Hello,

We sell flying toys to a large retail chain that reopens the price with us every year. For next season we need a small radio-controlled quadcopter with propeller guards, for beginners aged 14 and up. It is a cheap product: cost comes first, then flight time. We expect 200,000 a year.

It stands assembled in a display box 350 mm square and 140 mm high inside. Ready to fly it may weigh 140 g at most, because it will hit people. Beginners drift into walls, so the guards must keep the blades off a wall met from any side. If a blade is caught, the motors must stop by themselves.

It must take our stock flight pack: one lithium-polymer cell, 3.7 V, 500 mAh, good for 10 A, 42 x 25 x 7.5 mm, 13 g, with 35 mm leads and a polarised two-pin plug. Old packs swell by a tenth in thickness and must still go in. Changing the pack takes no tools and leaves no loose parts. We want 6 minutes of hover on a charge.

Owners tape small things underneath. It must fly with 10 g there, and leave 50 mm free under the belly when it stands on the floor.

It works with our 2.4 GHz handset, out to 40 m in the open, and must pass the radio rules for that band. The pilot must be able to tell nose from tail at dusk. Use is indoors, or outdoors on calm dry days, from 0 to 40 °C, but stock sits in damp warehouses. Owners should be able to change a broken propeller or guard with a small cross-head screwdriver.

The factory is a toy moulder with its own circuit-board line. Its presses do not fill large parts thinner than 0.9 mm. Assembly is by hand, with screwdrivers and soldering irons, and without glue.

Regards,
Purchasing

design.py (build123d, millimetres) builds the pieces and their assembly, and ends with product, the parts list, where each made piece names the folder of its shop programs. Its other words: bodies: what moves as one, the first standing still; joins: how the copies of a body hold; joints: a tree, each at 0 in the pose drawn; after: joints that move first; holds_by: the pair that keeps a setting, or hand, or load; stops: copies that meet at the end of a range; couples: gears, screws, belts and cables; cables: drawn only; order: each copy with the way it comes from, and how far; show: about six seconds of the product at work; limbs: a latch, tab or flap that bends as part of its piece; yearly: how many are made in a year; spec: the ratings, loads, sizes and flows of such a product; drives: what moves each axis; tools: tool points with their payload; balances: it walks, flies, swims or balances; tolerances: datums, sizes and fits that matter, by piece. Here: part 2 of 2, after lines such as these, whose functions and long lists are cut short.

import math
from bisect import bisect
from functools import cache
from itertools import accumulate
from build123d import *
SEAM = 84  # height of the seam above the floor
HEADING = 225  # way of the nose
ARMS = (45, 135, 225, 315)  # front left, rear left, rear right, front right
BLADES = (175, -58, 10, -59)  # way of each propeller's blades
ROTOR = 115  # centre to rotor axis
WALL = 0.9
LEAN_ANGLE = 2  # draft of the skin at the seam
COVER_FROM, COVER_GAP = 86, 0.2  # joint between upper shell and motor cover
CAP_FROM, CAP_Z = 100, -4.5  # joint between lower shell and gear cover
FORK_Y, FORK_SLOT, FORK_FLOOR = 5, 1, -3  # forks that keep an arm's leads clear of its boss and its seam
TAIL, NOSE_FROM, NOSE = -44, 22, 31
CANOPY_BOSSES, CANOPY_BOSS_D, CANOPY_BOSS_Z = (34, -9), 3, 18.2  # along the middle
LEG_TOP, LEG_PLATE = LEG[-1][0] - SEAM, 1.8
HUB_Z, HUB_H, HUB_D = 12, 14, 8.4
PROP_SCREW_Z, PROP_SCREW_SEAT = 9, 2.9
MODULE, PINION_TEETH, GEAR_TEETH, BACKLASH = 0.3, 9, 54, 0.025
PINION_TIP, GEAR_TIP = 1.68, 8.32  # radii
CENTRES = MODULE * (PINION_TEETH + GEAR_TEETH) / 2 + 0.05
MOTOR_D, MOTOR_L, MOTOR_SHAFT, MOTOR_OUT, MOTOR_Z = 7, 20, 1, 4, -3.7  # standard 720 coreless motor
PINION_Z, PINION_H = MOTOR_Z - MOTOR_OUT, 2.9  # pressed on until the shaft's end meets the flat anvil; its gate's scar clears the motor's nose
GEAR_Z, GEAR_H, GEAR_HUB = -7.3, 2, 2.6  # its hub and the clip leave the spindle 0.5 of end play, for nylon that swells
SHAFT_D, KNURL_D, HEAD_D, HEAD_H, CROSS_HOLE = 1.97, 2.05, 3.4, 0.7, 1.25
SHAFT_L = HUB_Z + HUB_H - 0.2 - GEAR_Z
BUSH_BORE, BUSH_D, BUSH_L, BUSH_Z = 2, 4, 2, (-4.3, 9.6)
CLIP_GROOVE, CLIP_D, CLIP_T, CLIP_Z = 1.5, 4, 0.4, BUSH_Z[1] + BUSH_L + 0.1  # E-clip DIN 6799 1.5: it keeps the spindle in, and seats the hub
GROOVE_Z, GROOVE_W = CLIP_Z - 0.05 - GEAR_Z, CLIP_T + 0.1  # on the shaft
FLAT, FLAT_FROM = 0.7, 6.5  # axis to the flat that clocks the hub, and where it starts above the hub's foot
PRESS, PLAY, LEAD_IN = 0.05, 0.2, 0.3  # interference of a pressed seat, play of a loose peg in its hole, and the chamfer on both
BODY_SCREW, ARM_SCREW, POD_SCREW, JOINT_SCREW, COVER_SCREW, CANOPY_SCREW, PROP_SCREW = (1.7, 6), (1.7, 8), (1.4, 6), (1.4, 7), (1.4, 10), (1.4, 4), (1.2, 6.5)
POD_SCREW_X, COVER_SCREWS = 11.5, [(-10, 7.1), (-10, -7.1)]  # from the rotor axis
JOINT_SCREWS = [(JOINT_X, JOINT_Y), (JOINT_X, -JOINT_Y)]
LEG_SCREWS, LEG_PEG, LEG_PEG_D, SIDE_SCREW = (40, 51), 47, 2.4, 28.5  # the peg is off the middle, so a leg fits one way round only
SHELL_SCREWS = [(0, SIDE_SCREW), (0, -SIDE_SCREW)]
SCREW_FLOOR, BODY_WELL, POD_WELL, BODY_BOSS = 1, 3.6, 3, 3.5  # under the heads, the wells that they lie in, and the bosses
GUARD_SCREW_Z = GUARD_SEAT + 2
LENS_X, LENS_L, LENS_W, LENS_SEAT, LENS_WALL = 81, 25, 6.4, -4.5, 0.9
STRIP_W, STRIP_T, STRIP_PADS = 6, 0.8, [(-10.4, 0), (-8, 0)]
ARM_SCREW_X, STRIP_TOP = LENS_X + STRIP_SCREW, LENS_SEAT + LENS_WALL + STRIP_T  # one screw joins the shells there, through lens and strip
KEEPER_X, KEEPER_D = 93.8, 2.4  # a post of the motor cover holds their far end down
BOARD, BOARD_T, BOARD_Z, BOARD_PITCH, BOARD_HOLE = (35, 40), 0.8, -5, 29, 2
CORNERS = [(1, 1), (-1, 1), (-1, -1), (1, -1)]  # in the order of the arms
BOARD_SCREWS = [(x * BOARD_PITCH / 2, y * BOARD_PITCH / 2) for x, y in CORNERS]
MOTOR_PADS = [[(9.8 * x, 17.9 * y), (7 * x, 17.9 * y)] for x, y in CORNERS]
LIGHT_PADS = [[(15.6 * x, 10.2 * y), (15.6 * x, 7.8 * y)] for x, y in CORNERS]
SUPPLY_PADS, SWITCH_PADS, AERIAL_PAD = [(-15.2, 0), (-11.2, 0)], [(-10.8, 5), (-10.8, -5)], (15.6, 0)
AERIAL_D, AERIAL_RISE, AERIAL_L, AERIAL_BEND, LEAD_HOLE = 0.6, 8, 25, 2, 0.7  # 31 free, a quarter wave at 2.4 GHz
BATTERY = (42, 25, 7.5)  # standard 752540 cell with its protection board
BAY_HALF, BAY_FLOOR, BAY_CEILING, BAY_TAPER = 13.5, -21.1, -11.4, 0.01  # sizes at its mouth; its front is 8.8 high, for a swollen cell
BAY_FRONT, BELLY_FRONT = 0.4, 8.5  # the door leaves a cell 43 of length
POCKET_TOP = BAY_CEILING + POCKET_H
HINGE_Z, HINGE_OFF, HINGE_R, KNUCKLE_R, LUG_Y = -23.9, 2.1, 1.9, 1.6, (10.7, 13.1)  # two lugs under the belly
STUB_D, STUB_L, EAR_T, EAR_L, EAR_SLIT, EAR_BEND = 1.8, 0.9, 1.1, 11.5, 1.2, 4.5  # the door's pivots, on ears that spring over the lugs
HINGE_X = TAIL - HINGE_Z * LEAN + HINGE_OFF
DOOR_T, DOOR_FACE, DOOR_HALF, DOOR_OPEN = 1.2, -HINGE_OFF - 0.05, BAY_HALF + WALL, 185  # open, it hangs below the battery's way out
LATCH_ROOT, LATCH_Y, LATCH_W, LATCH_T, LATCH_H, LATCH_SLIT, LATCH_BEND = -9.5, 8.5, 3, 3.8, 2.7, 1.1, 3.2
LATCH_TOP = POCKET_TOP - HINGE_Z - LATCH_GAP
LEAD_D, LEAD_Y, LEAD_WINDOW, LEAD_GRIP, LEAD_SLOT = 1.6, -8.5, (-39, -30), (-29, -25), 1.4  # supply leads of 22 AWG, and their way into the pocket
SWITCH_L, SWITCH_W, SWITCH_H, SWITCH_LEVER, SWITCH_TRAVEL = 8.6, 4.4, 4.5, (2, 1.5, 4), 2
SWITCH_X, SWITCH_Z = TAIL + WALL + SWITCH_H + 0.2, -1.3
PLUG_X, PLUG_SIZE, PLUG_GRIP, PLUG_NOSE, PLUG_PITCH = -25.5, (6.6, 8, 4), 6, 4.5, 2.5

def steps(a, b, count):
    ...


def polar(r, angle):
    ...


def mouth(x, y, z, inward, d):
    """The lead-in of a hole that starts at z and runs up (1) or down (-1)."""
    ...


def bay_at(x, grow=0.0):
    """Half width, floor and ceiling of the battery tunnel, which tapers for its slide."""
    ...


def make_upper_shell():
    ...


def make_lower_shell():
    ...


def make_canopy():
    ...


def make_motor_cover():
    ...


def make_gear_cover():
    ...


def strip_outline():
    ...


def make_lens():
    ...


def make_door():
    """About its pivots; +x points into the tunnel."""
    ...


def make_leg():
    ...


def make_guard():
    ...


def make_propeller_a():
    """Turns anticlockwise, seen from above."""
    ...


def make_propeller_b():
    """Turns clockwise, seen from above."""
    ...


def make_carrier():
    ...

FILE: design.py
def teeth(count, shift, tip):
    """The outline of an involute gear of 20 degrees, with a tooth on +x."""
    pitch, pressure = MODULE * count / 2, math.radians(20)
    base, root = pitch * math.cos(pressure), pitch - MODULE * (1.25 - shift)
    involute = lambda a: math.tan(a) - a
    thick = MODULE * (math.pi / 2 + 2 * shift * math.tan(pressure)) - BACKLASH
    half = lambda r: math.degrees(thick / (2 * pitch) + involute(pressure) - involute(math.acos(min(base / r, 1))))
    start = max(base, root)
    with BuildSketch() as outline:
        with BuildLine():
            for a in steps(0, 360, count)[:-1]:
                for s in (1, -1):
                    ThreePointArc(*[polar(r, a + s * half(r)) for r in steps(start, tip, 2)])
                    if start > root:
                        Line(polar(root, a + s * half(start)), polar(start, a + s * half(start)))
                Line(polar(tip, a - half(tip)), polar(tip, a + half(tip)))
                Line(polar(root, a + half(start)), polar(root, a + 360 / count - half(start)))
        make_face()
    return outline.sketch


@cache
def make_pinion():
    with BuildPart() as pinion:
        extrude(teeth(PINION_TEETH, 0.4, PINION_TIP), amount=PINION_H)
        with BuildSketch(Plane.XZ):  # the teeth's ends are chamfered, to slide into mesh
            Polygon((PINION_TIP - 0.5, 0), (PINION_TIP + 0.1, 0), (PINION_TIP + 0.1, 0.7), align=None)
        revolve(axis=Axis.Z, mode=Mode.SUBTRACT)
        Hole((MOTOR_SHAFT - PRESS) / 2)
        add(mouth(0, 0, PINION_H, -1, MOTOR_SHAFT - PRESS), mode=Mode.SUBTRACT)
    return pinion.part


@cache
def make_main_gear():
    with BuildPart() as gear:
        extrude(teeth(GEAR_TEETH, -0.25, GEAR_TIP), amount=GEAR_H)
        with BuildSketch(Plane.XZ):  # the teeth's ends are chamfered, to slide into mesh
            Polygon((GEAR_TIP - LEAD_IN, GEAR_H), (GEAR_TIP + 0.1, GEAR_H - LEAD_IN - 0.1), (GEAR_TIP + 0.1, GEAR_H), align=None)
        revolve(axis=Axis.Z, mode=Mode.SUBTRACT)
        with BuildSketch(Plane.XY.offset(GEAR_H)):
            Circle(6.7)
        extrude(amount=-GEAR_H / 2, taper=3, mode=Mode.SUBTRACT)
        with BuildSketch():
            Circle(1.9)
        extrude(amount=GEAR_HUB)
        with PolarLocations(4.3, 6):
            Hole(1.3)
        Hole((KNURL_D - 0.07) / 2)
        add(mouth(0, 0, 0, 1, KNURL_D - 0.07), mode=Mode.SUBTRACT)
    return gear.part


@cache
def make_rotor_shaft():
    with BuildPart() as shaft:
        with BuildSketch(Plane.XZ):
            Polygon((0, -HEAD_H), (HEAD_D / 2, -HEAD_H), (HEAD_D / 2, 0), (KNURL_D / 2, 0), (KNURL_D / 2, GEAR_HUB - 0.2), (SHAFT_D / 2, GEAR_HUB - 0.1),
                    (SHAFT_D / 2, SHAFT_L - 0.3), (SHAFT_D / 2 - 0.2, SHAFT_L), (0, SHAFT_L), align=None)
        revolve(axis=Axis.Z)
        with BuildSketch(Plane.XY.offset(GROOVE_Z)):
            Circle(SHAFT_D)
            Circle(CLIP_GROOVE / 2, mode=Mode.SUBTRACT)
        extrude(amount=GROOVE_W, mode=Mode.SUBTRACT)
        with Locations((0, -FLAT, HUB_Z + FLAT_FROM - GEAR_Z)):
            Box(SHAFT_D, 1, HUB_H, align=(Align.CENTER, Align.MAX, Align.MIN), mode=Mode.SUBTRACT)
        with Locations((0, 0, HUB_Z + PROP_SCREW_Z - GEAR_Z)):
            Cylinder(CROSS_HOLE / 2, 4, rotation=(90, 0, 0), mode=Mode.SUBTRACT)
    return shaft.part


# ---- Boards


@cache
def make_control_board():
    with BuildPart() as board:
        with BuildSketch():
            RectangleRounded(*BOARD, 2)
            with Locations(*BOARD_SCREWS):
                Circle(BOARD_HOLE / 2, mode=Mode.SUBTRACT)
            with Locations(AERIAL_PAD):
                Circle(LEAD_HOLE / 2, mode=Mode.SUBTRACT)
        extrude(amount=BOARD_T)
    return board.part


def make_aerial():
    with BuildPart() as aerial:
        with BuildLine(Plane.XZ):
            FilletPolyline((0, 0), (0, AERIAL_RISE), (AERIAL_L, AERIAL_RISE), radius=AERIAL_BEND)
        with BuildSketch():
            Circle(AERIAL_D / 2)
        sweep()
    return aerial.part


def make_light_strip():
    with BuildPart() as strip:
        extrude(strip_outline(), amount=STRIP_T)
    return strip.part


# ---- Bought parts


def make_motor_can():
    with BuildPart() as can:
        Cylinder(MOTOR_D / 2, MOTOR_L, align=(Align.CENTER, Align.CENTER, Align.MAX))
        fillet(can.edges().group_by(Axis.Z)[-1], 0.4)
        with Locations((0, 0, 0.2)):
            Cylinder(1.25, 0.6)
        with Locations((0, 0, -MOTOR_L)):
            Cylinder(MOTOR_D / 2 - 0.5, 0.8, mode=Mode.SUBTRACT)  # the brush cap lies inside the rim
        with Locations((0, 0, 0.5)):
            Hole(MOTOR_SHAFT / 2 + 0.03, MOTOR_L - 1.5)
    return can.part


def make_motor_shaft():
    with BuildPart() as shaft:
        with Locations((0, 0, MOTOR_OUT)):
            Cylinder(MOTOR_SHAFT / 2, MOTOR_OUT + MOTOR_L - 3, align=(Align.CENTER, Align.CENTER, Align.MAX))
        chamfer(shaft.edges().group_by(Axis.Z)[-1], 0.1)
    return shaft.part


def make_bush():
    with BuildPart() as bush:
        Cylinder(BUSH_D / 2, BUSH_L, align=(Align.CENTER, Align.CENTER, Align.MIN))
        chamfer(bush.edges().filter_by(GeomType.CIRCLE), 0.15)
        Hole(BUSH_BORE / 2)
    return bush.part


def make_clip():
    """It opens toward +x."""
    with BuildPart() as clip:
        with BuildSketch():
            Circle(CLIP_D / 2)
            Circle(CLIP_GROOVE / 2, mode=Mode.SUBTRACT)
            Polygon((0, -0.64), (0.6, -0.64), (CLIP_D / 2, -1), (CLIP_D / 2, 1), (0.6, 0.64), (0, 0.64), align=None, mode=Mode.SUBTRACT)
        extrude(amount=CLIP_T)
    return clip.part


def make_screw(d, length):
    with BuildPart() as screw:
        with BuildSketch(Plane.XZ):
            Polygon((0, -length), (0.1 * d, -length), (d / 2, 0.8 * d - length), (d / 2, 0), (0.95 * d, 0), (0.95 * d, 0.48 * d), (0.65 * d, 0.83 * d), (0, 0.83 * d), align=None)
        revolve(axis=Axis.Z)
        with BuildSketch(Plane.XY.offset(0.83 * d)):
            Rectangle(d, 0.22 * d)
            Rectangle(0.22 * d, d)
        extrude(amount=-0.45 * d, mode=Mode.SUBTRACT)
    return screw.part


def make_battery():
    """Its front end is at x = 0; the leads leave the top of its taped rear end."""
    with BuildPart() as cell:
        Box(*BATTERY, align=(Align.MAX, Align.CENTER, Align.MIN))
        fillet(cell.edges().filter_by(Axis.X), 2.5)
        chamfer([e for f in cell.faces().filter_by(Axis.X) for e in f.edges()], 0.6)
    return cell.part


def make_battery_socket():
    wide, long, high = PLUG_SIZE
    with BuildPart() as socket:
        Box(wide, long, high, align=(Align.CENTER, Align.MAX, Align.MIN))
        with BuildSketch(Plane.XZ):
            add(plug_outline())
        extrude(amount=PLUG_NOSE + 0.2, mode=Mode.SUBTRACT)
    return socket.part


def plug_outline():
    """Two bevelled corners let the plug go in one way round only."""
    wide, _, high = PLUG_SIZE
    with BuildSketch() as outline:
        with Locations((0, high / 2)):
            Rectangle(wide - 1.4, high - 1.4)
        chamfer(vertices().group_by(Axis.Y)[-1], 0.9)
    return outline.sketch


def make_battery_plug():
    wide, _, high = PLUG_SIZE
    with BuildPart() as plug:
        Box(wide - 0.8, PLUG_GRIP, high, align=(Align.CENTER, Align.MIN, Align.MIN))
        with BuildSketch(Plane.XZ):
            add(plug_outline())
        extrude(amount=PLUG_NOSE)
    return plug.part


def make_switch_body():
    with BuildPart() as body:
        Box(SWITCH_L, SWITCH_W, SWITCH_H, align=(Align.CENTER, Align.CENTER, Align.MIN))
        with Locations((0, 0, SWITCH_H)):
            Box(SWITCH_LEVER[0] + SWITCH_TRAVEL, SWITCH_LEVER[1] + 0.2, 2, mode=Mode.SUBTRACT)
        with GridLocations(2, 1, 3, 1):
            Box(0.6, 0.4, 3.2, align=(Align.CENTER, Align.CENTER, Align.MAX))
    return body.part


def make_switch_lever():
    with BuildPart() as lever:
        with Locations((-SWITCH_TRAVEL / 2, 0, SWITCH_H - 0.95)):
            Box(*SWITCH_LEVER[:2], SWITCH_LEVER[2] + 0.95, align=(Align.CENTER, Align.CENTER, Align.MIN))
    return lever.part


# ---- Where things stand

CRAFT = Pos(0, 0, SEAM) * Rot(0, 0, HEADING)
ARM_AT = [CRAFT * Rot(0, 0, a) for a in ARMS]
POD_AT = [arm * Pos(ROTOR, 0, 0) for arm in ARM_AT]
MOTOR_AT = [pod * Pos(-CENTRES, 0, MOTOR_Z) * Rot(180, 0, 0) for pod in POD_AT]
HUB_AT = [Pos(pod.position) * Rot(0, 0, turn) * Pos(0, 0, HUB_Z) for pod, turn in zip(POD_AT, BLADES)]
STRIP_AT = [arm * Pos(LENS_X, 0, STRIP_TOP) * Rot(180, 0, 0) for arm in ARM_AT]
DOOR_AT = CRAFT * Pos(HINGE_X, 0, HINGE_Z) * Rot(0, -LEAN_ANGLE, 0)
SWITCH_AT = CRAFT * Location(Plane((SWITCH_X, 0, SWITCH_Z), x_dir=(0, 1, 0), z_dir=(-1, 0, 0)))
BAY_AT = CRAFT * Pos(TAIL, 0, BAY_FLOOR) * Rot(0, -math.degrees(math.atan(BAY_TAPER)), 0)
PLUG_AT = BAY_AT * Pos(PLUG_X - TAIL, (PLUG_GRIP - PLUG_SIZE[1]) / 2, BATTERY[2]) * Rot(0, 0, 180)
FROM_BELOW = Rot(180, 0, 0)
FRONT, REAR, CLOCKWISE, ANTICLOCKWISE = (0, 3), (1, 2), (0, 2), (1, 3)
SHAFT_AT = [hub * Rot(0, 0, 180 * (k in CLOCKWISE)) * Pos(0, 0, GEAR_Z - HUB_Z) for k, hub in enumerate(HUB_AT)]  # the flat faces the screw's head

if __name__ == "__main__":
    body_screw, arm_screw, pod_screw, joint_screw = (make_screw(*size) for size in (BODY_SCREW, ARM_SCREW, POD_SCREW, JOINT_SCREW))
    cover_screw, canopy_screw, prop_screw = (make_screw(*size) for size in (COVER_SCREW, CANOPY_SCREW, PROP_SCREW))
    can, motor_shaft, bush, clip, strip = make_motor_can(), make_motor_shaft(), make_bush(), make_clip(), make_light_strip()
    assembly = Compound(children=[
        CRAFT * make_lower_shell(),  # Lower shell-1
        CRAFT * make_upper_shell(),  # Upper shell-1
        CRAFT * make_canopy(),  # Canopy-1
        DOOR_AT * make_door(),  # Battery door-1
        *[arm * make_motor_cover() for arm in ARM_AT],  # Motor cover
        *[arm * make_gear_cover() for arm in ARM_AT],  # Gear cover
        *[arm * make_leg() for arm in ARM_AT],  # Leg
        *[pod * make_guard() for pod in POD_AT],  # Guard
        *[pod * make_carrier() for pod in POD_AT],  # Motor carrier
        *[pod * Pos(0, 0, z) * bush for pod in POD_AT for z in BUSH_Z],  # Bush
        *[at * can for at in MOTOR_AT],  # Motor can
        *[at * motor_shaft for at in MOTOR_AT],  # Motor shaft
        *[pod * Pos(-CENTRES, 0, PINION_Z) * make_pinion() for pod in POD_AT],  # Pinion
        *[pod * Pos(0, 0, GEAR_Z) * Rot(0, 0, 180 / GEAR_TEETH) * make_main_gear() for pod in POD_AT],  # Main gear
        *[at * make_rotor_shaft() for at in SHAFT_AT],  # Rotor shaft
        *[pod * Pos(0, 0, CLIP_Z) * Rot(0, 0, 180) * clip for pod in POD_AT],  # Shaft clip
        *[HUB_AT[k] * make_propeller_a() for k in ANTICLOCKWISE],  # Propeller A
        *[HUB_AT[k] * make_propeller_b() for k in CLOCKWISE],  # Propeller B
        *[hub * Pos(0, 0, PROP_SCREW_Z) * Rot(-90 if k in CLOCKWISE else 90, 0, 0) * Pos(0, 0, PROP_SCREW_SEAT) * prop_screw for k, hub in enumerate(HUB_AT)],  # Propeller screw
        *[ARM_AT[k] * make_lens() for k in FRONT],  # Red lens
        *[ARM_AT[k] * make_lens() for k in REAR],  # Green lens
        *[STRIP_AT[k] * strip for k in FRONT],  # Red light strip
        *[STRIP_AT[k] * strip for k in REAR],  # Green light strip
        CRAFT * Pos(0, 0, BOARD_Z) * make_control_board(),  # Control board-1
        CRAFT * Pos(*AERIAL_PAD, BOARD_Z) * make_aerial(),  # Aerial-1
        SWITCH_AT * make_switch_body(),  # Switch body-1
        SWITCH_AT * make_switch_lever(),  # Switch lever-1
        BAY_AT * Pos(BAY_FRONT - TAIL - 0.4, 0, 0) * make_battery(),  # Battery-1
        PLUG_AT * make_battery_plug(),  # Battery plug-1
        PLUG_AT * make_battery_socket(),  # Battery socket-1
        *[CRAFT * Pos(x, y, -SCREW_FLOOR) * FROM_BELOW * body_screw for x, y in SHELL_SCREWS],  # Shell screw
        *[CRAFT * Pos(x, y, BOARD_Z + BOARD_T) * body_screw for x, y in BOARD_SCREWS],  # Board screw
        *[arm * Pos(ARM_SCREW_X, 0, LENS_SEAT - SCREW_FLOOR) * FROM_BELOW * arm_screw for arm in ARM_AT],  # Arm screw
        *[arm * Pos(x, 0, LEG_TOP - LEG_PLATE) * FROM_BELOW * body_screw for arm in ARM_AT for x in LEG_SCREWS],  # Leg screw
        *[arm * Pos(x, y, -SCREW_FLOOR) * FROM_BELOW * joint_screw for arm in ARM_AT for x, y in JOINT_SCREWS],  # Joint screw
        *[pod * Pos(POD_SCREW_X, 0, -SCREW_FLOOR) * FROM_BELOW * pod_screw for pod in POD_AT],  # Pod screw
        *[pod * Pos(x, y, CAP_Z - SCREW_FLOOR) * FROM_BELOW * cover_screw for pod in POD_AT for x, y in COVER_SCREWS],  # Cover screw
        *[CRAFT * Pos(x, 0, CANOPY_BOSS_Z - SCREW_FLOOR) * FROM_BELOW * canopy_screw for x in CANOPY_BOSSES],  # Canopy screw
        *[pod * Pos(POD_SCREW_X, 0, GUARD_SCREW_Z) * pod_screw for pod in POD_AT],  # Guard screw
    ])


def spot(at, x=0, y=0, z=0):
    return [round(v, 3) for v in (at * Pos(x, y, z)).position]


def way(at, x=0, y=0, z=0):
    return [round(v, 5) for v in ((at * Pos(x, y, z)).position - at.position).normalized()]


def copies(name, count=4):
    return [f"{name}-{k + 1}" for k in range(count)]


def wire(d, colour, *points):
    return {"d": d, "finish": f"{colour} plastic", "through": [["frame", spot(at, *p), way(at, *heading)] for at, p, heading in points]}


UP, DOWN, OUT, BACK = (0, 0, 1), (0, 0, -1), (1, 0, 0), (-1, 0, 0)
BOARD_TOP = BOARD_Z + BOARD_T


def motor_lead(k, pole):
    """From the board, through its fork, along the arm, up inside the turret and over into the brush cap."""
    (x, y), arm = MOTOR_PADS[k][pole], ARM_AT[k]
    hand = CORNERS[k][0] * CORNERS[k][1]
    near, motor, cap, low = hand * (2 * pole - 1), ROTOR - CENTRES, MOTOR_Z + MOTOR_L - 0.4, FORK_FLOOR + 0.5 + 0.9 * pole
    colour = (("red", "blue") if k in CLOCKWISE else ("white", "black"))[pole]
    return wire(0.8, colour, (CRAFT, (x, y, BOARD_TOP), UP), (arm, (28, hand * (6 + 1.5 * pole), 1.5), OUT), (arm, (ARM_SCREW_X, hand * FORK_Y, low), OUT),
                (arm, (COVER_FROM - 6, hand * 2.7, low + 3), OUT), (arm, (KEEPER_X, hand * 2.7, low + 5), (1, 0, 0.3)),
                (arm, (motor - 6.8, near, 6.5), (1, 0, 0.6)), (arm, (motor - 4.3, near, 10), UP), (arm, (motor - 4.3, near, cap - 0.7), UP), (arm, (motor - 1.8, near, cap + 1.8), OUT),
                (arm, (motor + 1, near, cap), (1, 0, -1.2)))


def light_lead(k, pole):
    """From the board, through the other fork, to the strip."""
    (x, y), arm = LIGHT_PADS[k][pole], ARM_AT[k]
    lane, end = -CORNERS[k][0] * CORNERS[k][1] * FORK_Y, LENS_X + STRIP_PADS[pole][0]
    return wire(0.6, ("red", "yellow")[pole], (CRAFT, (x, y, BOARD_TOP), UP), (arm, (26, lane * (0.9 + 0.3 * pole), 1.5), OUT), (arm, (ARM_SCREW_X, lane, FORK_FLOOR + 1.4 - pole), OUT),
                (arm, (end - 0.5, lane / 2, 0.4), (0.3, -lane / FORK_Y, 0)), (arm, (end, 0, STRIP_TOP), DOWN))


def supply_lead(pole):
    """From the board, through the grip on the roof, and round the pocket to the socket: 38 or more are free, so the socket's mouth comes 30 out of the tail."""
    (x, y), lane, high = SUPPLY_PADS[pole], PLUG_PITCH * (pole - 0.5), POCKET_TOP + 1.8 + LEAD_D * pole
    return wire(LEAD_D, ("red", "black")[pole], (CRAFT, (x, y, BOARD_TOP), UP), (CRAFT, (x - 3 - pole, -4 - pole, -0.5 + 4.5 * pole), (-0.7, -1, 0)), (CRAFT, (LEAD_GRIP[1] + 0.5, LEAD_Y, high), BACK),
                (CRAFT, (LEAD_GRIP[0] - 0.5, LEAD_Y, high), BACK), (CRAFT, (-35.3 - 1.4 * pole, LEAD_Y + 0.3, -6.6 + pole), (-1, 0.3, -1.2)), (CRAFT, (-38.6 - 1.8 * pole, 0, -10.5), (0, 1, -0.15)),
                (CRAFT, (-32.5 - 0.3 * lane, 11.3 + 0.7 * lane, -11.3), OUT), (PLUG_AT, (-lane, -PLUG_SIZE[1], PLUG_SIZE[2] / 2), (0, 1, 0)))


def battery_lead(pole):
    """The pack's own leads, 35 long, lie on top of the cell."""
    lane, top = PLUG_PITCH * (pole - 0.5), bay_at(PLUG_X)[1] + BATTERY[2]
    return wire(LEAD_D, ("red", "black")[pole], (CRAFT, (BAY_FRONT - BATTERY[0] + 1.2, 7 - lane, top - 0.3), (1, -0.5, 0.4)), (CRAFT, (-34.6 - 0.7 * lane, -2, top + LEAD_D / 2), (0.1, -1, 0)),
                (CRAFT, (-30.3 - 0.5 * lane, -11.4 - 0.7 * lane, top + 1.4), OUT), (PLUG_AT, (-lane, PLUG_GRIP, PLUG_SIZE[2] / 2), (0, -1, 0)))


def switch_lead(pole):
    x, y = SWITCH_PADS[pole]
    pin = (2, 0)[pole]
    return wire(0.6, "orange", (CRAFT, (x, y, BOARD_TOP), UP), (CRAFT, (x - 5, y, 7), BACK), (CRAFT, (-27, pin + y / 3, 2.5), (-1, 0, -0.5)), (CRAFT, (SWITCH_X + 3.2, pin, SWITCH_Z), BACK))


ROTORS = ("front left", "rear left", "rear right", "front right")
PROPELLERS = ("Propeller B-1", "Propeller A-1", "Propeller B-2", "Propeller A-2")
LENSES = ["Red lens-1", "Green lens-1", "Green lens-2", "Red lens-2"]
MOTOR = "coreless motor 7 x 20, shaft 1 x 4, 3.7 V, 48000 rpm, 1.4 A rated, 0.9 ohm, leads of 150"
SWITCH = "slide switch SPDT, 8.6 x 4.4, 2 mm travel, lever 4"
CONNECTOR = "polarised two-pin battery connector, 1 mm bullet contacts, 9 A"


def moulded(folder, material="ABS", finish="white plastic"):
    return {"folder": folder, "material": material, "finish": finish}


def tapping(size):
    return {"bought": f"TAPPING {size[0]}x{size[1]}", "finish": "nickel"}


def put(names, heading=UP, travel=30):
    return {"put": [names] if isinstance(names, str) else names, "from": list(heading), "travel": travel}


def drive_steps(n):
    return [{"group": f"motor {n}", "steps": [{"put": [f"Motor can-{n}", f"Motor shaft-{n}"]}, put(f"Pinion-{n}", DOWN, 8)]},
            {"group": f"spindle {n}", "steps": [{"put": [f"Rotor shaft-{n}"]}, put(f"Main gear-{n}", UP, 36)]},
            {"group": f"drive {n}", "steps": [{"put": [f"Motor carrier-{n}"]}, put(f"Bush-{2 * n - 1}", DOWN, 6), put(f"Bush-{2 * n}", UP, 6),
                                              put(f"@motor {n}", UP, 22), put(f"@spindle {n}", DOWN, 36), put(f"Shaft clip-{n}", way(POD_AT[n - 1], x=1), 6)]},
            put(f"@drive {n}")]


product = {
    "name": "Toy quadcopter with propeller guards",
    "yearly": 200000,
    "pieces": {
        "Lower shell": moulded("lower_shell"),
        "Upper shell": moulded("upper_shell"),
        "Canopy": moulded("canopy", finish="black plastic"),
        "Battery door": moulded("battery_door"),
        "Motor cover": moulded("motor_cover"),
        "Gear cover": moulded("gear_cover"),
        "Leg": moulded("leg", "PP"),
        "Guard": moulded("guard", "PP"),
        "Propeller A": moulded("propeller_a", "PP"),
        "Propeller B": moulded("propeller_b", "PP"),
        "Red lens": moulded("lens", "PS", "#e0484c clear plastic"),
        "Green lens": moulded("lens", "PS", "#58c8a8 clear plastic"),
        "Motor carrier": moulded("motor_carrier", "PA6"),
        "Main gear": moulded("main_gear", "PA6"),
        "Pinion": moulded("pinion", "PA6"),
        "Rotor shaft": {"folder": "rotor_shaft", "material": "stainless steel 420", "finish": "steel"},
        "Control board": {"folder": "control_board", "material": "FR4", "finish": "green plastic"},
        "Aerial": {"folder": "aerial", "material": "copper", "finish": "copper"},
        "Red light strip": {"folder": "red_light_strip", "material": "FR4", "finish": "white plastic"},
        "Green light strip": {"folder": "green_light_strip", "material": "FR4", "finish": "white plastic"},
        "Motor can": {"bought": MOTOR, "material": "steel, nickel plated", "finish": "nickel", "grams": 3.31},
        "Motor shaft": {"bought": MOTOR, "material": "stainless steel", "finish": "steel", "grams": 0.18},
        "Bush": {"bought": "sintered bronze bush 2 x 4 x 2, oiled", "material": "sintered bronze", "finish": "bronze", "grams": 0.12},
        "Shaft clip": {"bought": "DIN6799 1.5", "finish": "blackened steel"},
        "Battery": {"bought": "lithium polymer flight battery 752540, 3.7 V, 500 mAh, 20 C, with protection board and 22 AWG leads of 35", "material": "cell in aluminium foil", "finish": "aluminium", "grams": 13},
        "Battery plug": {"bought": CONNECTOR, "material": "PA6", "finish": "red plastic", "grams": 0.25},
        "Battery socket": {"bought": CONNECTOR, "material": "PA6", "finish": "red plastic", "grams": 0.3},
        "Switch body": {"bought": SWITCH, "material": "zinc steel", "finish": "zinc steel", "grams": 0.37},
        "Switch lever": {"bought": SWITCH, "material": "pom", "finish": "black plastic", "grams": 0.04},
        **{f"{name} screw": tapping(BODY_SCREW) for name in ("Shell", "Board", "Leg")},
        **{f"{name} screw": tapping(POD_SCREW) for name in ("Pod", "Guard")},
        "Arm screw": tapping(ARM_SCREW),
        "Joint screw": tapping(JOINT_SCREW),
        "Cover screw": tapping(COVER_SCREW),
        "Canopy screw": tapping(CANOPY_SCREW),
        "Propeller screw": tapping(PROP_SCREW),
    },
    # The pressed seats of the drive are held closer than the rest, so that none comes out loose
    "tolerances": {"Pinion": {"features": [{"at": [0, 0, PINION_H / 2], "size": [-0.035, 0.025]}]},
                   "Main gear": {"features": [{"at": [0, 0, GEAR_HUB / 2], "size": [-0.045, 0.02]}]},
                   "Rotor shaft": {"features": [{"at": [KNURL_D / 2, 0, GEAR_HUB / 2], "size": [-0.02, 0.02]}]},
                   "Motor carrier": {"features": [{"at": [0, 0, z + BUSH_L / 2], "size": [-0.06, 0.01]} for z in BUSH_Z]}},
    "bodies": {
        "frame": ["Lower shell-1"],
        **{f"{name} rotor": [prop, f"Rotor shaft-{n}", f"Main gear-{n}", f"Shaft clip-{n}", f"Propeller screw-{n}"] for n, (name, prop) in enumerate(zip(ROTORS, PROPELLERS), 1)},
        **{f"{name} armature": [f"Motor shaft-{n}", f"Pinion-{n}"] for n, name in enumerate(ROTORS, 1)},
        "door": ["Battery door-1"],
        "switch lever": ["Switch lever-1"],
    },
    # A motor is not just pressed: the two fingers of its slit sleeve spring against it
    "joins": [["Aerial-1", "Control board-1", "solder"], ["Battery-1", "Lower shell-1", "rests"], *[[f"Shaft clip-{n}", f"Rotor shaft-{n}", "snap"] for n in range(1, 5)],
              *[[carrier, "Lower shell-1", "press"] for carrier in copies("Motor carrier")],
              *[[f"{a}-{n}", f"{b}-{n}", "press"] for n in range(1, 5) for a, b in (("Pinion", "Motor shaft"), ("Main gear", "Rotor shaft"), ("Motor can", "Motor carrier"))],
              *[[bush, f"Motor carrier-{k // 2 + 1}", "press"] for k, bush in enumerate(copies("Bush", 8))]],
    "joints": [*[{"name": f"{name} rotor", "type": "hinge", "on": "frame", "moves": f"{name} rotor", "at": spot(pod), "axis": list(UP)} for name, pod in zip(ROTORS, POD_AT)],
               *[{"name": f"{name} motor", "type": "hinge", "on": "frame", "moves": f"{name} armature", "at": spot(at), "axis": list(UP)} for name, at in zip(ROTORS, MOTOR_AT)],
               {"name": "door", "type": "hinge", "on": "frame", "moves": "door", "at": spot(DOOR_AT), "axis": way(CRAFT, y=-1), "range": [0, DOOR_OPEN], "after": {"latch": LATCH_BEND},
                "holds_by": ["Battery door-1", "Lower shell-1"]},
               {"name": "power switch", "type": "slide", "on": "frame", "moves": "switch lever", "at": spot(SWITCH_AT, z=SWITCH_H), "axis": way(SWITCH_AT, x=1), "range": [0, SWITCH_TRAVEL],
                "holds_by": ["Switch lever-1", "Switch body-1"]}],
    "limbs": [{"name": "latch", "of": "Battery door-1", "box": [[-9, LATCH_ROOT + 0.2, LATCH_TOP - LATCH_H - 0.3], [7, LATCH_Y + 2, LATCH_TOP + 2]],
               "at": spot(DOOR_AT, DOOR_FACE - LATCH_T / 2, LATCH_ROOT + 0.2, LATCH_TOP - LATCH_H / 2), "axis": way(DOOR_AT, x=-1), "range": [0, LATCH_BEND]},
              *[{"name": f"{name} ear", "of": "Battery door-1", "box": [[-7, min(ys), -2], [2, max(ys), EAR_L - 0.2]],
                 "at": spot(DOOR_AT, DOOR_FACE - LATCH_T / 2, s * (DOOR_HALF - EAR_T / 2), EAR_L - 0.2), "axis": way(DOOR_AT, x=s), "range": [0, EAR_BEND]}
                for name, s in (("left", 1), ("right", -1)) for ys in [(s * (LUG_Y[1] - STUB_L - 0.05), s * (DOOR_HALF + 1))]]],
    "stops": [{"joint": "door", "at": at, "between": ["Battery door-1", "Lower shell-1"]} for at in (0, DOOR_OPEN)],
    "couples": [{"follows": f"{name} motor", "drive": f"{name} rotor", "ratio": -GEAR_TEETH / PINION_TEETH, "between": [f"Pinion-{n}", f"Main gear-{n}"]} for n, name in enumerate(ROTORS, 1)],
    # Through the gears a motor gives 3.75 mN m an ampere. With the payload a rotor hovers at 4,500 rpm and 4 mN m (1.1 A); at full power it takes 5.5 mN m at 5,300 rpm (1.5 A)
    "drives": [{"joint": f"{name} rotor", "by": [f"Motor can-{n}", f"Motor shaft-{n}"], "rated": 0.0045, "peak": 0.0055, "speed": 5300 * 6} for n, name in enumerate(ROTORS, 1)],
    "tools": [{"on": "Lower shell-1", "at": spot(CRAFT, z=BAY_FLOOR - WALL), "payload_kg": 0.01}],
    "balances": True,
    # Rails
    #   VBAT  3.7 V, 4 to 4.5 A in flight, 6.6 A at most: battery (10 A; its protection board cuts a short), plug and socket (9 A), leads of 22 AWG, J1
    #   VSW   3.7 V, 40 mA: VBAT through the slide switch on J2, to the regulator U4 and the cell's voltage divider
    #   +3V0  3.0 V, 40 mA: U4, to the processor U1, the inertial sensor U2 and the radio U3
    # Loads
    #   Motors: J3 to J6, each on one of the MOSFETs Q1 to Q4, with a flywheel diode; a pair of motor leads an arm
    #     Each has its own shunt, R11 to R14, which U1 reads: it ramps a motor up, holds it to 1.6 A, and stops all four when one is blocked for 0.2 s
    #   Light strips, 20 mA each: J7 to J10, all on Q5; a pair of light leads an arm
    #   Aerial: 31 mm of wire on J11
    # With the switch off the processor is dead, and resistors hold all the MOSFETs shut. There are no brakes, encoders or stop button.
    "cables": [*[lead(k, pole) for lead in (motor_lead, light_lead) for k in range(4) for pole in (0, 1)],
               *[lead(pole) for lead in (supply_lead, battery_lead, switch_lead) for pole in (0, 1)]],
    # The leads are soldered from above and laid in their forks before the top goes on. Plug and socket are mated outside the tail, on their leads, and tucked in over the cell
    "order": [{"put": ["Lower shell-1"]}, put(LENSES), put(copies("Red light strip", 2) + copies("Green light strip", 2)),
              *[step for n in range(1, 5) for step in drive_steps(n)],
              {"group": "board", "steps": [{"put": ["Control board-1"]}, put("Aerial-1", UP, 5)]}, put("@board"), put(copies("Board screw")), put(["Switch body-1", "Switch lever-1"]),
              {"group": "top", "steps": [{"put": ["Upper shell-1"]}, put("Canopy-1", UP, 15), put(copies("Canopy screw", 2), DOWN)]}, put("@top"), put(copies("Motor cover")),
              put(copies("Shell screw", 2) + copies("Arm screw") + copies("Joint screw", 8) + copies("Pod screw"), DOWN), put(copies("Gear cover"), DOWN), put(copies("Cover screw", 8), DOWN),
              put(copies("Guard")), put(copies("Guard screw")), put(copies("Leg"), DOWN), put(copies("Leg screw", 8), DOWN), put(list(PROPELLERS)),
              *[put(f"Propeller screw-{k + 1}", way(hub, y=1 if k in CLOCKWISE else -1), 10) for k, hub in enumerate(HUB_AT)],
              put("Battery-1", way(BAY_AT, x=-1), 65), {"group": "connector", "steps": [{"put": ["Battery socket-1"]}, put("Battery plug-1", way(PLUG_AT, y=1), 8)]},
              put("@connector", way(BAY_AT, x=-1), 30), put("Battery door-1", way(CRAFT, x=-1), 15)],
    "show": [{"move": {"power switch": SWITCH_TRAVEL}, "seconds": 0.5}, {"light": True, "seconds": 0.5},
             *[{"move": {f"{name} rotor": turns * (-360 if k in CLOCKWISE else 360) for k, name in enumerate(ROTORS)}, "seconds": seconds, "steady": True} for turns, seconds in ((1, 1.5), (7, 3.5))]],
    "spec": {"grams": 105,
             "size": [385, 385, 120], "volts": 3.7, "watts": 15, "run_hours": 0.1},
}
